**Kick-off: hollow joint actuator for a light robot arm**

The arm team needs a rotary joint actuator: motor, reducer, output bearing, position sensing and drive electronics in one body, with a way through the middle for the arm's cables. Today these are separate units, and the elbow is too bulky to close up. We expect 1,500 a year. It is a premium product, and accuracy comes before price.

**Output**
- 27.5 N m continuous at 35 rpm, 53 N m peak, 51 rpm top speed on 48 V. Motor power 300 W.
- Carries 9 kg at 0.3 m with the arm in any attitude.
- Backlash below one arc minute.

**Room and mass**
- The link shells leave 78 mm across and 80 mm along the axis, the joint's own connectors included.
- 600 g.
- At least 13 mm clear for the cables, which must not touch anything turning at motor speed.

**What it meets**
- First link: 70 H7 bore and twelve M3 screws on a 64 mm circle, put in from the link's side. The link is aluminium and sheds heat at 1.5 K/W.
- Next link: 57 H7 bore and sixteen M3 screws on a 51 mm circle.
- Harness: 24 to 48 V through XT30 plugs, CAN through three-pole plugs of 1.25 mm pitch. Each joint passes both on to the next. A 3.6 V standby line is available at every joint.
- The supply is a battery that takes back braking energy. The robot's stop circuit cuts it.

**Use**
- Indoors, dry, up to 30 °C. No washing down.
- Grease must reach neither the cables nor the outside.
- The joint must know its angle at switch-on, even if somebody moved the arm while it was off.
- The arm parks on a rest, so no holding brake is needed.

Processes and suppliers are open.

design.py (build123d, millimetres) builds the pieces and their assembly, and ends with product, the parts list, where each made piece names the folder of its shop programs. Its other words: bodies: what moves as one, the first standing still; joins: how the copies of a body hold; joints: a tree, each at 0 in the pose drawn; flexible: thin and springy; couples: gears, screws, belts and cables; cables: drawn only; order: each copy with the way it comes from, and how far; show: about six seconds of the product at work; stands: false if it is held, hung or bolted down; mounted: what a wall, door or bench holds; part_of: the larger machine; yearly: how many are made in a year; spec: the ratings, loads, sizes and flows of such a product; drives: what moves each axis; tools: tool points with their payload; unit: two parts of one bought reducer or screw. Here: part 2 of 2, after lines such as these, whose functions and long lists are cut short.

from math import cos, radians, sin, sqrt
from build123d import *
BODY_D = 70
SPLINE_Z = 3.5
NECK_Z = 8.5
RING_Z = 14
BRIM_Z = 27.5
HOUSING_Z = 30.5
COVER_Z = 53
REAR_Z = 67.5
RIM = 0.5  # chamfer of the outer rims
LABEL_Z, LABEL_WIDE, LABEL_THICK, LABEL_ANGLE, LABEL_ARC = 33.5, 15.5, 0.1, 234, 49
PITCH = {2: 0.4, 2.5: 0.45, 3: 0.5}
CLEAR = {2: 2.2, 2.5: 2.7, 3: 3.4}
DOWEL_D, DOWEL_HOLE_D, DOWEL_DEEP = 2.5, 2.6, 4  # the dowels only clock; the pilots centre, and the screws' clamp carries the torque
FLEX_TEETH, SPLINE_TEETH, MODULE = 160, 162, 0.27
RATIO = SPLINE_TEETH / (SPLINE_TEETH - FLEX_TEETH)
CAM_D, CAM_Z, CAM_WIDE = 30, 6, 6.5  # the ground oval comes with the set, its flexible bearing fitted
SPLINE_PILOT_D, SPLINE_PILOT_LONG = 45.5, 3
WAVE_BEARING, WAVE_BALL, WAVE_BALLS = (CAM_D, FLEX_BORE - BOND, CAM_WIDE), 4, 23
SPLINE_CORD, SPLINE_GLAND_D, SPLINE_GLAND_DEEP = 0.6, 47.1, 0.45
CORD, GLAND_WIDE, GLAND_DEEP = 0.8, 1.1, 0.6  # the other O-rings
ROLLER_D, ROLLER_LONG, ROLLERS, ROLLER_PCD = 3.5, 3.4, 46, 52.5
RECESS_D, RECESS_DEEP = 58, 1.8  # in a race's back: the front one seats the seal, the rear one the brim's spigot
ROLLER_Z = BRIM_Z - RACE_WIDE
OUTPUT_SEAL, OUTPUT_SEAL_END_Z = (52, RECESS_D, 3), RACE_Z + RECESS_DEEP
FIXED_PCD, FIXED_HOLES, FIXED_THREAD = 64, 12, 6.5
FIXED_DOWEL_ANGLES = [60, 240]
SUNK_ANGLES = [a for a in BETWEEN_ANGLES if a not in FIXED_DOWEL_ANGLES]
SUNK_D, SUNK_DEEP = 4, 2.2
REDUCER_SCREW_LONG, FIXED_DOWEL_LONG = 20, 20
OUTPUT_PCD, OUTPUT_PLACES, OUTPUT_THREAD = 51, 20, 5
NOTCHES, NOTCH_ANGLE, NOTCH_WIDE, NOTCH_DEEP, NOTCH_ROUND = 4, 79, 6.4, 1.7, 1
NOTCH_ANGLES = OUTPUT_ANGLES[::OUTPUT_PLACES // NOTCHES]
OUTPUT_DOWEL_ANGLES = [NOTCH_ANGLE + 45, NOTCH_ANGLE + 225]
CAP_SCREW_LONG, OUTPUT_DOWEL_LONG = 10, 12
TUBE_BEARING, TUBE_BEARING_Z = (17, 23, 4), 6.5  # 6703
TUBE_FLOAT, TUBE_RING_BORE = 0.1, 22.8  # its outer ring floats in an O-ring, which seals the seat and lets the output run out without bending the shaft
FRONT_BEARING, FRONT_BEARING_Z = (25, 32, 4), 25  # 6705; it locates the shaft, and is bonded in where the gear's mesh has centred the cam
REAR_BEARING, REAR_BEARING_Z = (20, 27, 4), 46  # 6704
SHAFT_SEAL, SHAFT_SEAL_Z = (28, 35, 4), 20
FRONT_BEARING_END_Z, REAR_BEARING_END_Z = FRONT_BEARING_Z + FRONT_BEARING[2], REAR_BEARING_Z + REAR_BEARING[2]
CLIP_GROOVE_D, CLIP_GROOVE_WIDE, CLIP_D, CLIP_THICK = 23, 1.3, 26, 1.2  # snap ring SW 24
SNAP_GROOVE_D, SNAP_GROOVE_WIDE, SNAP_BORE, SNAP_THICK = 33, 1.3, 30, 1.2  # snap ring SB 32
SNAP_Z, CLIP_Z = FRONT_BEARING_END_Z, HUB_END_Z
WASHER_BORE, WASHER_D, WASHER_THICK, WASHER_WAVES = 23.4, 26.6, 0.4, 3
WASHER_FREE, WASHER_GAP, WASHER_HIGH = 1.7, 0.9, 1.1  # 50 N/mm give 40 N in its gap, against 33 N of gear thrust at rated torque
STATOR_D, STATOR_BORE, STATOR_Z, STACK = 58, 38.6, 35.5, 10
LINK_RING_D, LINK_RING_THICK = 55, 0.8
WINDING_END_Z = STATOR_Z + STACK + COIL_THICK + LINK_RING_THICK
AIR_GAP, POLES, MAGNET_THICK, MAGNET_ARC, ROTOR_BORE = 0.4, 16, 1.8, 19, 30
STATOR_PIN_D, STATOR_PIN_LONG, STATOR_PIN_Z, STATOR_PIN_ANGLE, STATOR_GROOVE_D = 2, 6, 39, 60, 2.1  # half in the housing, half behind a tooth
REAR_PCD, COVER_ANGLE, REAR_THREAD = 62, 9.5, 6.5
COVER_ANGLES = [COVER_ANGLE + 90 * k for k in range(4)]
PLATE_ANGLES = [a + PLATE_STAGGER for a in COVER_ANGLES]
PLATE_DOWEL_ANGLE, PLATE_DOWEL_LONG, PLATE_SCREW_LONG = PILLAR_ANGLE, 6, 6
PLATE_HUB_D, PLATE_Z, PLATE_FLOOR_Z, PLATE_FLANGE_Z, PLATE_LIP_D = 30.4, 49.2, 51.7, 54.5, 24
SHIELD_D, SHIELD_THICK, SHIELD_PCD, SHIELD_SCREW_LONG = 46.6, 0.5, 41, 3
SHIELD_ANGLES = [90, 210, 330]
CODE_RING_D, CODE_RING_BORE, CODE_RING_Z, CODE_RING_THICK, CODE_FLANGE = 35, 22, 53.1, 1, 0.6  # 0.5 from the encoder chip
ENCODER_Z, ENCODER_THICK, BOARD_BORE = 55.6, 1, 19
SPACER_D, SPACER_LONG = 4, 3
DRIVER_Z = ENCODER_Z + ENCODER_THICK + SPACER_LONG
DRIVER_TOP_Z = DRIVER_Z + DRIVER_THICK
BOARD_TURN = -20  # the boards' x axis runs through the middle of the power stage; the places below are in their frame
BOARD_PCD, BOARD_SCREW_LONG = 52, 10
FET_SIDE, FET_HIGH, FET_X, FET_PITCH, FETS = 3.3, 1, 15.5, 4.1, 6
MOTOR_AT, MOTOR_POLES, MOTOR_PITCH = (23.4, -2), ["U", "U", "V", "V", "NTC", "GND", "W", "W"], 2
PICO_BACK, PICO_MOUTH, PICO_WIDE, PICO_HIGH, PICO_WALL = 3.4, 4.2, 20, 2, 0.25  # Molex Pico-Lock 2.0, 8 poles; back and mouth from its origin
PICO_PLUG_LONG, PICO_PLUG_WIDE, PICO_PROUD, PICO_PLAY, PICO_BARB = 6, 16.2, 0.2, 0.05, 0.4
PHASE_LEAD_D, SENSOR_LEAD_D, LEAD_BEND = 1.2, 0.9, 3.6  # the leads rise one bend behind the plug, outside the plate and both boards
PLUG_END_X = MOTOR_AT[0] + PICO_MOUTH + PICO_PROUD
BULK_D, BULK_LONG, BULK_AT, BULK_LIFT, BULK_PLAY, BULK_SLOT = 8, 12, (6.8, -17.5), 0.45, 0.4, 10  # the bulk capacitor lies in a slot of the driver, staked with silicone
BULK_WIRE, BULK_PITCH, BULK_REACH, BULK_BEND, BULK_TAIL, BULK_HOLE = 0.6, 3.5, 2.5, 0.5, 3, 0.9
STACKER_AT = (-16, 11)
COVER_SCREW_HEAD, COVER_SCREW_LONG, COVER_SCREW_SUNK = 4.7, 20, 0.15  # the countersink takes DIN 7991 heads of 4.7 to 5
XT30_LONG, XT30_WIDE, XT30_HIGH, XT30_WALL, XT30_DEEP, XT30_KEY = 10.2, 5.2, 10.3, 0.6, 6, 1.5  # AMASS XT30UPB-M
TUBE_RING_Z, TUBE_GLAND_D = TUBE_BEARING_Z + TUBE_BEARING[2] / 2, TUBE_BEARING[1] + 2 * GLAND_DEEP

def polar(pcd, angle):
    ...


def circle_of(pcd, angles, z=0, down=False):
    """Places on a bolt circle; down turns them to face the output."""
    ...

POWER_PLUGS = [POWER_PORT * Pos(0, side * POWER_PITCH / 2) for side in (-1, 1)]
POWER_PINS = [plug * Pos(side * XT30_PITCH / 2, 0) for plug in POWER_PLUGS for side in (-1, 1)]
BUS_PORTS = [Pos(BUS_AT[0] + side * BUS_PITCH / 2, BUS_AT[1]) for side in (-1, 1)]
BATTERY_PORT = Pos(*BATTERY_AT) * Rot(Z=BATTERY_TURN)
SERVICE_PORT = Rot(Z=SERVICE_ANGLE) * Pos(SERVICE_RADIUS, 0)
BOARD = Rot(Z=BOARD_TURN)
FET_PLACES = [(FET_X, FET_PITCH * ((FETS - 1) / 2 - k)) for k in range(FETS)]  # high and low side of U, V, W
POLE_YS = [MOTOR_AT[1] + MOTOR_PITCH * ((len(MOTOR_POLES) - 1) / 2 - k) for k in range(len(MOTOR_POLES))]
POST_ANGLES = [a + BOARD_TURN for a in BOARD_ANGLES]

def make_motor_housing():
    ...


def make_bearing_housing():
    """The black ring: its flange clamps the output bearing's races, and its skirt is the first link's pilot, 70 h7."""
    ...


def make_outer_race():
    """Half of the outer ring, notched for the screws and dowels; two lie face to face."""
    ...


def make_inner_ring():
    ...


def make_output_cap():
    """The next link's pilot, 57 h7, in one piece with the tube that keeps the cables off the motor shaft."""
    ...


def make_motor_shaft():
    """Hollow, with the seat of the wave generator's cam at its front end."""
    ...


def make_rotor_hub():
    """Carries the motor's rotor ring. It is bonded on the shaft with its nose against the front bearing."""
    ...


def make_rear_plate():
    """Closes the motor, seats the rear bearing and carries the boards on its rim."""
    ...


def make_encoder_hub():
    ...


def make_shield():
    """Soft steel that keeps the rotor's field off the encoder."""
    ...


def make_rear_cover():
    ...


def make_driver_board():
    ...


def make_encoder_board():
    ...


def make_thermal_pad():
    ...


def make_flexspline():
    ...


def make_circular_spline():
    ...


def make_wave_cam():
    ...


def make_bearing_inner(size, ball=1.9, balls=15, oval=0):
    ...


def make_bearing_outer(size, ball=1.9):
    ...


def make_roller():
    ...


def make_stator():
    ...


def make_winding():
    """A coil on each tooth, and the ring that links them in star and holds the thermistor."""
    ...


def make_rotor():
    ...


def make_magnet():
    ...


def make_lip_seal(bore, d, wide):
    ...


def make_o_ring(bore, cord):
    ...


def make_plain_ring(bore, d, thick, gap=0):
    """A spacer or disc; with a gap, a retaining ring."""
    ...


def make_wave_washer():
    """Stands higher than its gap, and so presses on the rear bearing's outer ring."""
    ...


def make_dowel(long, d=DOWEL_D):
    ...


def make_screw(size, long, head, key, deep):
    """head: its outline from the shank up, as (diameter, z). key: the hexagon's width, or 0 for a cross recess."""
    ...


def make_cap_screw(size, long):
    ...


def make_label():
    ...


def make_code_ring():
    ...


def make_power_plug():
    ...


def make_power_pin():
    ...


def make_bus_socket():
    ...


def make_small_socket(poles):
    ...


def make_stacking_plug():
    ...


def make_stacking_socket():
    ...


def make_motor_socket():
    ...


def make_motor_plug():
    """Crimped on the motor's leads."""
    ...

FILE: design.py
def make_bulk_capacitor():
    """The can lies along -y; its two wires are bent down into the board."""
    with BuildPart() as capacitor:
        Cylinder(BULK_D / 2, BULK_LONG, rotation=(90, 0, 0), align=(Align.CENTER, Align.CENTER, Align.MIN))
        fillet(capacitor.edges().filter_by(GeomType.CIRCLE), RIM)
        for x in (-BULK_PITCH / 2, BULK_PITCH / 2):
            with BuildLine() as wire:
                FilletPolyline((x, 0, 0), (x, BULK_REACH, 0), (x, BULK_REACH, -BULK_TAIL), radius=BULK_BEND)
            with BuildSketch(Plane.XZ):
                with Locations((x, 0)):
                    Circle(BULK_WIRE / 2)
            sweep(path=wire.line)
    return capacitor.part


def make_mosfet():
    with BuildPart() as fet:
        Box(FET_SIDE, FET_SIDE, FET_HIGH, align=(Align.CENTER, Align.CENTER, Align.MIN))
    return fet.part


AXIS_HIGH = BODY_D / 2 + LABEL_THICK
LYING = Location((0, 0, AXIS_HIGH), (90, 0, 0))
FLIP = Rot(180, 0, 0)
ROLLER_ANGLES = [360 * k / ROLLERS for k in range(ROLLERS)]


def at(z):
    return LYING * Pos(0, 0, z)


if __name__ == "__main__":
    race, roller, magnet, mosfet = make_outer_race(), make_roller(), make_magnet(), make_mosfet()
    power_plug, power_pin, bus_socket = make_power_plug(), make_power_pin(), make_bus_socket()
    spline_ring, brim_ring = make_o_ring(SPLINE_PILOT_D, SPLINE_CORD), make_o_ring(RECESS_D, CORD)
    spacer = make_plain_ring(CLEAR[2], SPACER_D, SPACER_LONG)
    fixed_dowel, output_dowel = make_dowel(FIXED_DOWEL_LONG), make_dowel(OUTPUT_DOWEL_LONG)
    reducer_screw = make_cap_screw(2, REDUCER_SCREW_LONG)
    plate_screw, board_screw = make_cap_screw(2.5, PLATE_SCREW_LONG), make_cap_screw(2, BOARD_SCREW_LONG)
    cap_screw = make_screw(3, CAP_SCREW_LONG, [(3, 0), (5.7, 0), (5.7, 0.25), (5.2, 0.66), (4.1, 1.25), (2.6, 1.65)], 2, 1.1)
    shield_screw = make_screw(2, SHIELD_SCREW_LONG, [(2, 0), (4, 0), (4, 0.7), (3.4, 1.25), (2.4, 1.6)], 0, 1)
    cover_screw = make_screw(2.5, COVER_SCREW_LONG, [(2.5, (2.5 - COVER_SCREW_HEAD) / 2), (COVER_SCREW_HEAD, 0)], 1.5, 1)
    assembly = Compound(children=[
        LYING * make_motor_housing(),  # Motor housing-1
        LYING * make_bearing_housing(),  # Bearing housing-1
        LYING * make_rear_plate(),  # Rear plate-1
        LYING * make_rear_cover(),  # Rear cover-1
        at(LABEL_Z) * Rot(Z=LABEL_ANGLE) * make_label(),  # Label-1
        at(ROLLER_Z) * FLIP * race,  # Outer race-1
        at(ROLLER_Z) * race,  # Outer race-2
        *[at(ROLLER_Z) * Rot(Z=a) * Pos(ROLLER_PCD / 2, 0) * Rot(Y=45 * (-1) ** k) * roller for k, a in enumerate(ROLLER_ANGLES)],  # Roller
        LYING * make_inner_ring(),  # Inner ring-1
        at(OUTPUT_SEAL_END_Z) * FLIP * make_lip_seal(*OUTPUT_SEAL),  # Output seal-1
        LYING * make_output_cap(),  # Output cap-1
        LYING * make_circular_spline(),  # Circular spline-1
        LYING * make_flexspline(),  # Flexspline-1
        LYING * make_wave_cam(),  # Wave cam-1
        at(CAM_Z) * make_bearing_inner(WAVE_BEARING, WAVE_BALL, WAVE_BALLS, MODULE),  # Wave bearing inner-1
        at(CAM_Z) * make_bearing_outer(WAVE_BEARING, WAVE_BALL),  # Wave bearing outer-1
        *[at(z + SPLINE_GLAND_DEEP / 2) * spline_ring for z in (SPLINE_Z, NECK_Z)],  # Spline O-ring
        *[at(z) * brim_ring for z in (BRIM_Z + GLAND_DEEP / 2, HOUSING_Z - GLAND_DEEP / 2)],  # Brim O-ring
        LYING * make_motor_shaft(),  # Motor shaft-1
        at(SHAFT_SEAL_Z) * make_lip_seal(*SHAFT_SEAL),  # Shaft seal-1
        at(TUBE_BEARING_Z) * make_bearing_inner(TUBE_BEARING, 1.6),  # Tube bearing inner-1
        at(TUBE_BEARING_Z) * make_bearing_outer(TUBE_BEARING, 1.6),  # Tube bearing outer-1
        at(TUBE_RING_Z) * make_o_ring(TUBE_RING_BORE, CORD),  # Tube O-ring-1
        at(FRONT_BEARING_Z) * make_bearing_inner(FRONT_BEARING),  # Front bearing inner-1
        at(FRONT_BEARING_Z) * make_bearing_outer(FRONT_BEARING),  # Front bearing outer-1
        at(REAR_BEARING_Z) * make_bearing_inner(REAR_BEARING),  # Rear bearing inner-1
        at(REAR_BEARING_Z) * make_bearing_outer(REAR_BEARING),  # Rear bearing outer-1
        at(SNAP_Z) * make_plain_ring(SNAP_BORE, SNAP_GROOVE_D, SNAP_THICK, gap=6),  # Bore ring-1
        at(CLIP_Z) * make_plain_ring(CLIP_GROOVE_D, CLIP_D, CLIP_THICK, gap=2),  # Shaft ring-1
        at(REAR_BEARING_END_Z - (WASHER_HIGH - WASHER_GAP) / 2) * make_wave_washer(),  # Wave washer-1
        LYING * make_rotor_hub(),  # Rotor hub-1
        at(STATOR_Z) * make_rotor(),  # Rotor-1
        *[at(STATOR_Z) * Rot(Z=360 * k / POLES) * magnet for k in range(POLES)],  # Rotor magnet
        at(STATOR_Z) * make_stator(),  # Stator-1
        at(STATOR_Z) * make_winding(),  # Winding-1
        at(STATOR_PIN_Z) * Pos(*polar(STATOR_D, STATOR_PIN_ANGLE)) * make_dowel(STATOR_PIN_LONG, STATOR_PIN_D),  # Stator pin-1
        at(PLATE_FLOOR_Z) * make_shield(),  # Shield-1
        LYING * make_encoder_hub(),  # Encoder hub-1
        at(CODE_RING_Z) * make_code_ring(),  # Encoder ring-1
        at(ENCODER_Z) * BOARD * make_encoder_board(),  # Encoder board-1
        at(ENCODER_Z + ENCODER_THICK) * BOARD * Pos(*STACKER_AT) * make_stacking_plug(),  # Stacking plug-1
        at(DRIVER_Z) * BOARD * Pos(*STACKER_AT) * make_stacking_socket(),  # Stacking socket-1
        *[LYING * place * spacer for place in circle_of(BOARD_PCD, POST_ANGLES, ENCODER_Z + ENCODER_THICK)],  # Spacer
        at(DRIVER_Z) * BOARD * make_driver_board(),  # Driver board-1
        *[at(DRIVER_TOP_Z) * BOARD * Pos(*place) * mosfet for place in FET_PLACES],  # MOSFET
        at(DRIVER_TOP_Z + FET_HIGH) * BOARD * Pos(FET_X, 0) * make_thermal_pad(),  # Thermal pad-1
        *[at(DRIVER_TOP_Z) * place * power_plug for place in POWER_PLUGS],  # Power plug
        *[at(DRIVER_TOP_Z) * place * power_pin for place in POWER_PINS],  # Power pin
        *[at(DRIVER_TOP_Z) * place * bus_socket for place in BUS_PORTS],  # CAN socket
        at(DRIVER_TOP_Z) * BATTERY_PORT * make_small_socket(2),  # Battery socket-1
        at(DRIVER_TOP_Z) * SERVICE_PORT * make_small_socket(3),  # Programming socket-1
        at(DRIVER_TOP_Z + BULK_LIFT) * BOARD * Pos(*BULK_AT) * make_bulk_capacitor(),  # Bulk capacitor-1
        at(DRIVER_TOP_Z) * BOARD * Pos(*MOTOR_AT) * make_motor_socket(),  # Motor socket-1
        at(DRIVER_TOP_Z + PICO_WALL + PICO_PLAY) * BOARD * Pos(PLUG_END_X - PICO_PLUG_LONG, MOTOR_AT[1]) * make_motor_plug(),  # Motor plug-1
        *[LYING * place * fixed_dowel for place in circle_of(FIXED_PCD, FIXED_DOWEL_ANGLES, HOUSING_Z + DOWEL_DEEP - FIXED_DOWEL_LONG)],  # Brim dowel
        *[LYING * place * output_dowel for place in circle_of(OUTPUT_PCD, OUTPUT_DOWEL_ANGLES, NECK_Z + DOWEL_DEEP - OUTPUT_DOWEL_LONG)],  # Spline dowel
        at(COVER_Z - DOWEL_DEEP) * Pos(*polar(REAR_PCD, PLATE_DOWEL_ANGLE)) * make_dowel(PLATE_DOWEL_LONG),  # Plate dowel-1
        *[LYING * place * reducer_screw for place in circle_of(FIXED_PCD, SUNK_ANGLES, RING_Z + SUNK_DEEP, down=True)],  # Reducer screw
        *[LYING * place * cap_screw for place in circle_of(OUTPUT_PCD, NOTCH_ANGLES, NOTCH_DEEP, down=True)],  # Cap screw
        *[LYING * place * plate_screw for place in circle_of(REAR_PCD, PLATE_ANGLES, PLATE_FLANGE_Z)],  # Plate screw
        *[LYING * place * shield_screw for place in circle_of(SHIELD_PCD, SHIELD_ANGLES, PLATE_FLOOR_Z + SHIELD_THICK)],  # Shield screw
        *[LYING * place * board_screw for place in circle_of(BOARD_PCD, POST_ANGLES, DRIVER_TOP_Z)],  # Board screw
        *[LYING * place * cover_screw for place in circle_of(REAR_PCD, COVER_ANGLES, REAR_Z - COVER_SCREW_SUNK)],  # Cover screw
    ])


# ---------------------------------------------------------------- the product
RATED_NM, PEAK_NM, PEAK_RPM = 27.5, 53, 51
PEAK_AMPS, WINDING_OHMS = 10, 0.75
GEAR = "strain wave gear set, size 17, 80:1, hat type, with cam and flexible bearing 30x42x6.5"
MOTOR = "frameless servo motor 58x10, 48 V 300 W, 0.096 Nm/A, with thermistor"
XT30 = "AMASS XT30UPB-M power connector 15 A"
PHASE_COLOURS = {"U": "red", "V": "yellow", "W": "blue"}
FRONT, REAR, OUTWARD = [0, 1, 0], [0, -1, 0], [cos(radians(BOARD_TURN)), 0, sin(radians(BOARD_TURN))]


def copies(name, count):
    return [f"{name}-{k + 1}" for k in range(count)]


def world(x, y, z):
    return [x, -z, AXIS_HIGH + y]


def put(names, side, travel):
    return {"put": [names] if isinstance(names, str) else names, "from": side, "travel": travel}


def ball_bearing(name, number, size, grams):
    bought = f"ball bearing {number}-2RS {size[0]}x{size[1]}x{size[2]}"
    return {f"{name} {ring}": {"bought": bought, "material": "bearing steel 100Cr6", "finish": "steel", "grams": grams / 2} for ring in ("inner", "outer")}


def lead(y, pole):
    """From the rim of the winding's link ring out into a bay of the housing, back past plate and boards, and in to its place in the plug."""
    ring_z, plug_z = WINDING_END_Z - LINK_RING_THICK / 2, DRIVER_TOP_Z + PICO_HIGH / 2
    bend = lambda z, angles: [(PLUG_END_X + LEAD_BEND * cos(radians(a)), z + LEAD_BEND * sin(radians(a)), a + 90) for a in angles]
    way = [(sqrt((LINK_RING_D / 2) ** 2 - y ** 2), ring_z, 0), *bend(ring_z + LEAD_BEND, (-90, -45, 0)), *bend(plug_z - LEAD_BEND, (0, 45, 90))]
    heading = lambda a: [cos(radians(a)) * OUTWARD[0], -sin(radians(a)), cos(radians(a)) * OUTWARD[2]]
    return {"d": PHASE_LEAD_D if pole in PHASE_COLOURS else SENSOR_LEAD_D, "finish": f"{PHASE_COLOURS.get(pole, 'white')} plastic",
            "through": [["frame", world(*(BOARD * Pos(x, y, z)).position), heading(a)] for x, z, a in way]}


WAVE_GENERATOR = ["Wave cam-1", "Wave bearing inner-1", "Wave bearing outer-1"]
DRIVER_PARTS = copies("MOSFET", FETS) + copies("CAN socket", 2) + ["Battery socket-1", "Programming socket-1", "Motor socket-1", "Bulk capacitor-1"]

product = {
    "name": "Hollow-shaft strain wave joint actuator, 70 mm",
    "yearly": 1500,
    "part_of": "robot arm",
    "pieces": {
        "Motor housing": {"folder": "motor_housing", "material": "aluminium 6061-T6", "finish": "aluminium"},
        "Bearing housing": {"folder": "bearing_housing", "material": "aluminium 7075-T6", "finish": "black anodised"},
        "Rear plate": {"folder": "rear_plate", "material": "aluminium 6061-T6", "finish": "aluminium"},
        "Rear cover": {"folder": "rear_cover", "material": "aluminium 6061-T6", "finish": "#d9dce4 anodised"},
        "Output cap": {"folder": "output_cap", "material": "aluminium 6061-T6", "finish": "#d9dce4 anodised"},
        "Outer race": {"folder": "outer_race", "material": "bearing steel 100Cr6", "finish": "steel"},
        "Inner ring": {"folder": "inner_ring", "material": "bearing steel 100Cr6", "finish": "steel"},
        "Motor shaft": {"folder": "motor_shaft", "material": "alloy steel 42CrMo4", "finish": "steel"},
        "Rotor hub": {"folder": "rotor_hub", "material": "aluminium 6061-T6", "finish": "aluminium"},
        "Encoder hub": {"folder": "encoder_hub", "material": "aluminium 6061-T6", "finish": "aluminium"},
        "Shield": {"folder": "shield", "material": "steel DC01", "finish": "zinc steel"},
        "Driver board": {"folder": "driver_board", "material": "FR4", "finish": "black plastic"},
        "Encoder board": {"folder": "encoder_board", "material": "FR4", "finish": "green plastic"},
        "Thermal pad": {"folder": "thermal_pad", "material": "silicone", "finish": "light blue rubber"},
        "Flexspline": {"bought": GEAR, "material": "alloy steel 42CrMo4", "finish": "polished steel", "grams": 40},
        "Circular spline": {"bought": GEAR, "material": "alloy steel 42CrMo4", "finish": "steel", "grams": 34},
        "Wave cam": {"bought": GEAR, "material": "alloy steel 42CrMo4", "finish": "steel", "grams": 11},
        "Wave bearing inner": {"bought": GEAR, "material": "bearing steel 100Cr6", "finish": "steel", "grams": 15},
        "Wave bearing outer": {"bought": GEAR, "material": "bearing steel 100Cr6", "finish": "steel", "grams": 9},
        "Stator": {"bought": MOTOR, "material": "electrical steel M270-35A", "finish": "dark grey steel", "grams": 54},
        "Winding": {"bought": MOTOR, "material": "copper", "finish": "copper", "grams": 34},
        "Rotor": {"bought": MOTOR, "material": "mild steel S235", "finish": "steel", "grams": 16},
        "Rotor magnet": {"bought": MOTOR, "material": "NdFeB", "finish": "nickel", "grams": 0.8},
        "Roller": {"bought": "cylindrical bearing roller 3.5x3.4, 60 HRC", "material": "bearing steel 100Cr6", "finish": "polished steel", "grams": 0.25},
        **ball_bearing("Tube bearing", 6703, TUBE_BEARING, 4),
        **ball_bearing("Front bearing", 6705, FRONT_BEARING, 7),
        **ball_bearing("Rear bearing", 6704, REAR_BEARING, 6),
        "Output seal": {"bought": "rotary lip seal 52x58x3 NBR", "material": "rubber NBR", "finish": "black rubber", "grams": 1.5},  # of the slim kind sold for gear bearings
        "Shaft seal": {"bought": "rotary shaft seal 28x35x4 FKM", "material": "rubber FKM", "finish": "brown rubber", "grams": 2.5},
        "Spline O-ring": {"bought": f"ORING {SPLINE_PILOT_D}x{SPLINE_CORD}", "material": "rubber NBR"},
        "Brim O-ring": {"bought": f"ORING {RECESS_D}x{CORD}", "material": "rubber NBR"},
        "Tube O-ring": {"bought": f"ORING {TUBE_RING_BORE}x{CORD}", "material": "rubber NBR"},
        "Bore ring": {"bought": "snap ring SB 32 for bores", "material": "spring steel", "finish": "blackened steel", "grams": 1.3, "flexible": True},
        "Shaft ring": {"bought": "snap ring SW 24 for shafts", "material": "spring steel", "finish": "blackened steel", "grams": 1, "flexible": True},
        "Wave washer": {"bought": f"wave washer {WASHER_BORE}x{WASHER_D}x{WASHER_THICK}, free height {WASHER_FREE}, 40 N at {WASHER_GAP}", "material": "spring steel", "finish": "blackened steel", "grams": 0.4, "flexible": True},
        "Encoder ring": {"bought": "magnetic encoder ring 35x22x1, nonius 32/31 pole pairs", "material": "bonded ferrite", "finish": "dark brown plastic", "grams": 2.2},
        "Spacer": {"bought": "round spacer 4x2.2x3 for M2", "material": "brass C360", "finish": "brass", "grams": 0.2},
        "Bulk capacitor": {"bought": "polymer aluminium capacitor 18 uF 100 V 8x12, 125 C, 0.04 ohm, 2.35 A ripple", "material": "aluminium 1050-H14", "finish": "black plastic", "grams": 1},
        "MOSFET": {"bought": "MOSFET CSD19537Q3 100 V 50 A", "material": "epoxy", "finish": "black plastic", "grams": 0.03},
        "Power plug": {"bought": XT30, "material": "PA6", "finish": "#f0a828 plastic", "grams": 0.4},
        "Power pin": {"bought": XT30, "material": "brass C360", "finish": "gold", "grams": 0.25},
        "CAN socket": {"bought": "JST GH socket BM03B-GHS-TBT", "material": "PA6", "finish": "#e6dfcc plastic", "grams": 0.15},
        "Battery socket": {"bought": "JST SH socket BM02B-SRSS-TB", "material": "PA6", "finish": "#e6dfcc plastic", "grams": 0.06},
        "Programming socket": {"bought": "JST SH socket BM03B-SRSS-TB", "material": "PA6", "finish": "#e6dfcc plastic", "grams": 0.08},
        "Motor socket": {"bought": "Molex Pico-Lock 2.0 header 205338-0008, 5 A a pole", "material": "PA6", "finish": "black plastic", "grams": 0.5},
        "Motor plug": {"bought": "Molex Pico-Lock 2.0 plug, 8 poles, with crimp terminals", "material": "PA6", "finish": "black plastic", "grams": 0.4},
        "Stacking plug": {"bought": "Hirose connector DF12E(3.0)-10DP-0.5V", "material": "PA6", "finish": "#e6dfcc plastic", "grams": 0.05},
        "Stacking socket": {"bought": "Hirose connector DF12C(3.0)-10DS-0.5V", "material": "PA6", "finish": "#e6dfcc plastic", "grams": 0.05},
        "Label": {"bought": "self-adhesive polyester label 30x15.5", "material": "PET", "finish": "black plastic", "grams": 0.05},
        "Brim dowel": {"bought": f"ISO2338 {DOWEL_D}x{FIXED_DOWEL_LONG}"},
        "Spline dowel": {"bought": f"ISO2338 {DOWEL_D}x{OUTPUT_DOWEL_LONG}"},
        "Plate dowel": {"bought": f"ISO2338 {DOWEL_D}x{PLATE_DOWEL_LONG}"},
        "Stator pin": {"bought": f"ISO2338 {STATOR_PIN_D}x{STATOR_PIN_LONG}"},
        # All screws are set with medium threadlocker.
        "Reducer screw": {"bought": f"ISO4762 M2x{REDUCER_SCREW_LONG}", "finish": "blackened steel"},
        "Cap screw": {"bought": f"ISO7380 M3x{CAP_SCREW_LONG}", "finish": "zinc steel"},
        "Plate screw": {"bought": f"ISO4762 M2.5x{PLATE_SCREW_LONG}", "finish": "blackened steel"},
        "Shield screw": {"bought": f"ISO7045 M2x{SHIELD_SCREW_LONG}", "finish": "zinc steel"},
        "Board screw": {"bought": f"ISO4762 M2x{BOARD_SCREW_LONG}", "finish": "blackened steel"},
        "Cover screw": {"bought": f"countersunk socket screw DIN 7991 M2.5x{COVER_SCREW_LONG}", "material": "bolt steel 23MnB4", "finish": "blackened steel", "grams": 0.8,
                        "threads": [{"male": True, "d": 2.5, "pitch": PITCH[2.5], "from": [0, 0, -1.5], "to": [0, 0, -COVER_SCREW_LONG]}]},
    },
    "bodies": {
        "frame": ["Motor housing-1"],
        "output": ["Output cap-1", "Inner ring-1", "Circular spline-1", "Tube bearing inner-1", *copies("Spline O-ring", 2), *copies("Spline dowel", 2), *copies("Cap screw", NOTCHES)],
        "rotor": ["Motor shaft-1", *WAVE_GENERATOR, "Tube bearing outer-1", "Tube O-ring-1", "Front bearing inner-1", "Rear bearing inner-1", "Rotor hub-1", "Rotor-1",
                  *copies("Rotor magnet", POLES), "Shaft ring-1", "Encoder hub-1", "Encoder ring-1"],
    },
    "joins": [
        ["Stator-1", "Motor housing-1", "glue"], ["Stator pin-1", "Motor housing-1", "glue"], ["Label-1", "Motor housing-1", "glue"], ["Rotor-1", "Rotor hub-1", "glue"], ["Encoder ring-1", "Encoder hub-1", "glue"],
        ["Shaft seal-1", "Motor housing-1", "press"], ["Output seal-1", "Bearing housing-1", "press"],
        # The next four are bonded by retaining compound.
        ["Tube bearing inner-1", "Output cap-1", "glue"], ["Front bearing outer-1", "Motor housing-1", "glue"],
        ["Rotor hub-1", "Motor shaft-1", "glue"], ["Encoder hub-1", "Motor shaft-1", "glue"],
        *[[name, "Rotor-1", "glue"] for name in copies("Rotor magnet", POLES)],
        *[[name, "Bearing housing-1", "press"] for name in copies("Outer race", 2)],
        *[[name, "Motor shaft-1", "press"] for name in ("Wave cam-1", "Front bearing inner-1", "Rear bearing inner-1")],
        *[[name, "Motor housing-1", "press"] for name in copies("Brim dowel", 2) + ["Plate dowel-1"]],
        *[[name, "Inner ring-1", "press"] for name in copies("Spline dowel", 2)],
        *[[name, "Driver board-1", "solder"] for name in DRIVER_PARTS + copies("Power pin", 4) + ["Stacking socket-1"]],
        ["Stacking plug-1", "Encoder board-1", "solder"], ["Motor plug-1", "Motor socket-1", "snap"],
    ],
    "joints": [
        {"name": "output", "type": "hinge", "on": "frame", "moves": "output", "at": world(0, 0, ROLLER_Z), "axis": FRONT},
        {"name": "rotor", "type": "hinge", "on": "frame", "moves": "rotor", "at": world(0, 0, STATOR_Z), "axis": FRONT},
    ],
    "couples": [{"follows": "rotor", "drive": "output", "ratio": RATIO, "between": ["Wave bearing outer-1", "Circular spline-1"], "unit": True}],
    "drives": [{"joint": "output", "by": ["Stator-1", "Rotor-1"], "rated": RATED_NM, "peak": PEAK_NM, "speed": 6 * PEAK_RPM, "brake": False}],
    "tools": [{"on": "Output cap-1", "at": world(0, 0, 0), "payload_kg": 9}],
    # Rails, all on the driver board:
    #   24 to 48 V, 6.7 A continuous, from either XT30 (15 A); the other passes it on. The robot fuses this supply at 15 A, and its stop circuit cuts it.
    #     Twelve ceramic capacitors and the polymer bulk capacitor carry the bridges' ripple current, at a pulse frequency of 20 to 40 kHz.
    #     A 5000 W surge diode clamps the overshoot of plugging in; all parts on this rail bear 100 V.
    #     Braking energy goes back into it: the robot's side of the plug needs a battery, or a shunt regulator at 54 V behind the stop contactor.
    #     Should the rail pass 56 V or be cut, the controller shorts the winding through the three low sides, and the motor brakes in its own copper.
    #     That lasts only while the capacitors do; the relay that must then keep the winding shorted is still missing.
    #   12 V, 0.2 A, from a 100 V step-down converter: the three gate drivers and the two rails below.
    #   5 V, 60 mA, from a regulator: the encoder board. 3.3 V, 0.15 A, from a step-down converter: controller, memory, CAN, current amplifiers.
    #   3.6 V, 10 uA, from the outside battery's socket, through a resistor and a diode against shorts and charging: the encoder's turn counter.
    # Motor, 10 A peak: three half bridges of 100 V MOSFETs, by two leads of AWG 22 in PTFE and two poles of the motor plug for each phase.
    # Winding thermistor: an analogue input, by two leads of AWG 26 in the same plug. At 55 °C the controller slows the arm, but leaves the current that holds the load.
    # Encoder: SPI, by the stacking connector. This version has no brake.
    # With the cover off the leads swing outward, so that the plug draws out and the boards lift past it.
    "cables": [lead(y, pole) for y, pole in zip(POLE_YS, MOTOR_POLES)],
    "order": [
        {"put": ["Motor housing-1"]},
        put(["Stator-1", "Winding-1"], REAR, 25),
        put(["Shaft seal-1", *copies("Brim dowel", 2)], FRONT, 15),
        put(["Stator pin-1", "Plate dowel-1"], REAR, 18),
        {"group": "hat", "steps": [{"put": ["Flexspline-1"]}, put("Brim O-ring-1", FRONT, 25), put("Brim O-ring-2", REAR, 5)]},
        put("@hat", FRONT, 30),
        {"group": "inner ring", "steps": [{"put": ["Inner ring-1"]}, put(copies("Spline dowel", 2), FRONT, 8)]},
        # Built with the mounting face down, on two pins that clock the races; the rollers come crosswise from a magazine and stand in grease.
        {"group": "output bearing", "steps": [
            {"put": ["Bearing housing-1"]},
            put("Outer race-1", REAR, 12),
            put("Output seal-1", FRONT, 8),
            put("@inner ring", FRONT, 15),
            *[put(f"Roller-{k + 1}", [cos(radians(a)) / sqrt(2), -1 / sqrt(2), sin(radians(a)) / sqrt(2)], 12) for k, a in enumerate(ROLLER_ANGLES)],
            put("Outer race-2", REAR, 8)]},
        put("@output bearing", FRONT, 25),
        put(copies("Reducer screw", len(SUNK_ANGLES)), FRONT, 35),
        # The splines are mated while the flexspline is still round. The wave generator then enters at the toothed mouth, turning slowly;
        # it never passes the diaphragm. The shaft stands on its front end while its bearings are pressed on.
        put("Spline O-ring-2", FRONT, 8),
        put("Circular spline-1", FRONT, 10),
        {"group": "wave generator", "steps": [{"put": ["Motor shaft-1"]}, put("Tube O-ring-1", FRONT, 5), put(WAVE_GENERATOR, FRONT, 10)]},
        put("@wave generator", FRONT, 55),
        put(["Front bearing inner-1", "Front bearing outer-1"], REAR, 35),
        put("Bore ring-1", REAR, 30),
        {"group": "rotor", "steps": [{"put": ["Rotor hub-1"]}, put(["Rotor-1", *copies("Rotor magnet", POLES)], REAR, 12)]},
        put("@rotor", REAR, 30),
        put("Shaft ring-1", REAR, 15),
        put(["Rear bearing inner-1", "Rear bearing outer-1"], REAR, 12),
        put("Wave washer-1", REAR, 10),
        put("Rear plate-1", REAR, 12),
        put(copies("Plate screw", 4), REAR, 10),
        put("Spline O-ring-1", FRONT, 5),
        {"group": "cap", "steps": [{"put": ["Output cap-1"]}, put(["Tube bearing inner-1", "Tube bearing outer-1"], REAR, 62)]},
        put("@cap", FRONT, 65),
        put(copies("Cap screw", NOTCHES), FRONT, 16),
        put("Shield-1", REAR, 15),
        put(copies("Shield screw", 3), REAR, 18),
        {"group": "encoder wheel", "steps": [{"put": ["Encoder hub-1"]}, put("Encoder ring-1", REAR, 5)]},
        put("@encoder wheel", REAR, 16),
        {"group": "encoder", "steps": [{"put": ["Encoder board-1"]}, put("Stacking plug-1", REAR, 5)]},
        put("@encoder", REAR, 12),
        put(copies("Spacer", 4), REAR, 10),
        {"group": "driver", "steps": [
            {"put": ["Driver board-1"]},
            put("Stacking socket-1", FRONT, 5),
            put(DRIVER_PARTS, REAR, 5),
            put(["Power plug-1", "Power pin-1", "Power pin-2"], REAR, 10),
            put(["Power plug-2", "Power pin-3", "Power pin-4"], REAR, 15)]},
        put("@driver", REAR, 10),
        put(copies("Board screw", 4), REAR, 22),
        put("Motor plug-1", OUTWARD, 8),
        {"group": "cover", "steps": [{"put": ["Rear cover-1"]}, put("Thermal pad-1", FRONT, 15)]},
        put("@cover", REAR, 22),
        put(copies("Cover screw", 4), REAR, 26),
        put("Label-1", [cos(radians(LABEL_ANGLE + LABEL_ARC / 2)), 0, sin(radians(LABEL_ANGLE + LABEL_ARC / 2))], 8),
    ],
    "show": [{"move": {"output": 180}, "seconds": 1.5}, {"move": {"output": -180}, "seconds": 2.5}, {"move": {"output": 45}, "seconds": 1.5}, {"move": {"output": 0}, "seconds": 0.5}],
    "stands": False,
    "mounted": ["Bearing housing-1"],
    "spec": {"size": [BODY_D, DRIVER_TOP_Z + XT30_HIGH, BODY_D], "grams": 600, "volts": 48, "watts": 300,
             "mates": [["Bearing housing-1", f"PCD {FIXED_PCD}"], ["Output cap-1", f"PCD {OUTPUT_PCD}"]],
             "loads": [{"joint": "output", "newton_metres": PEAK_NM}]},
}
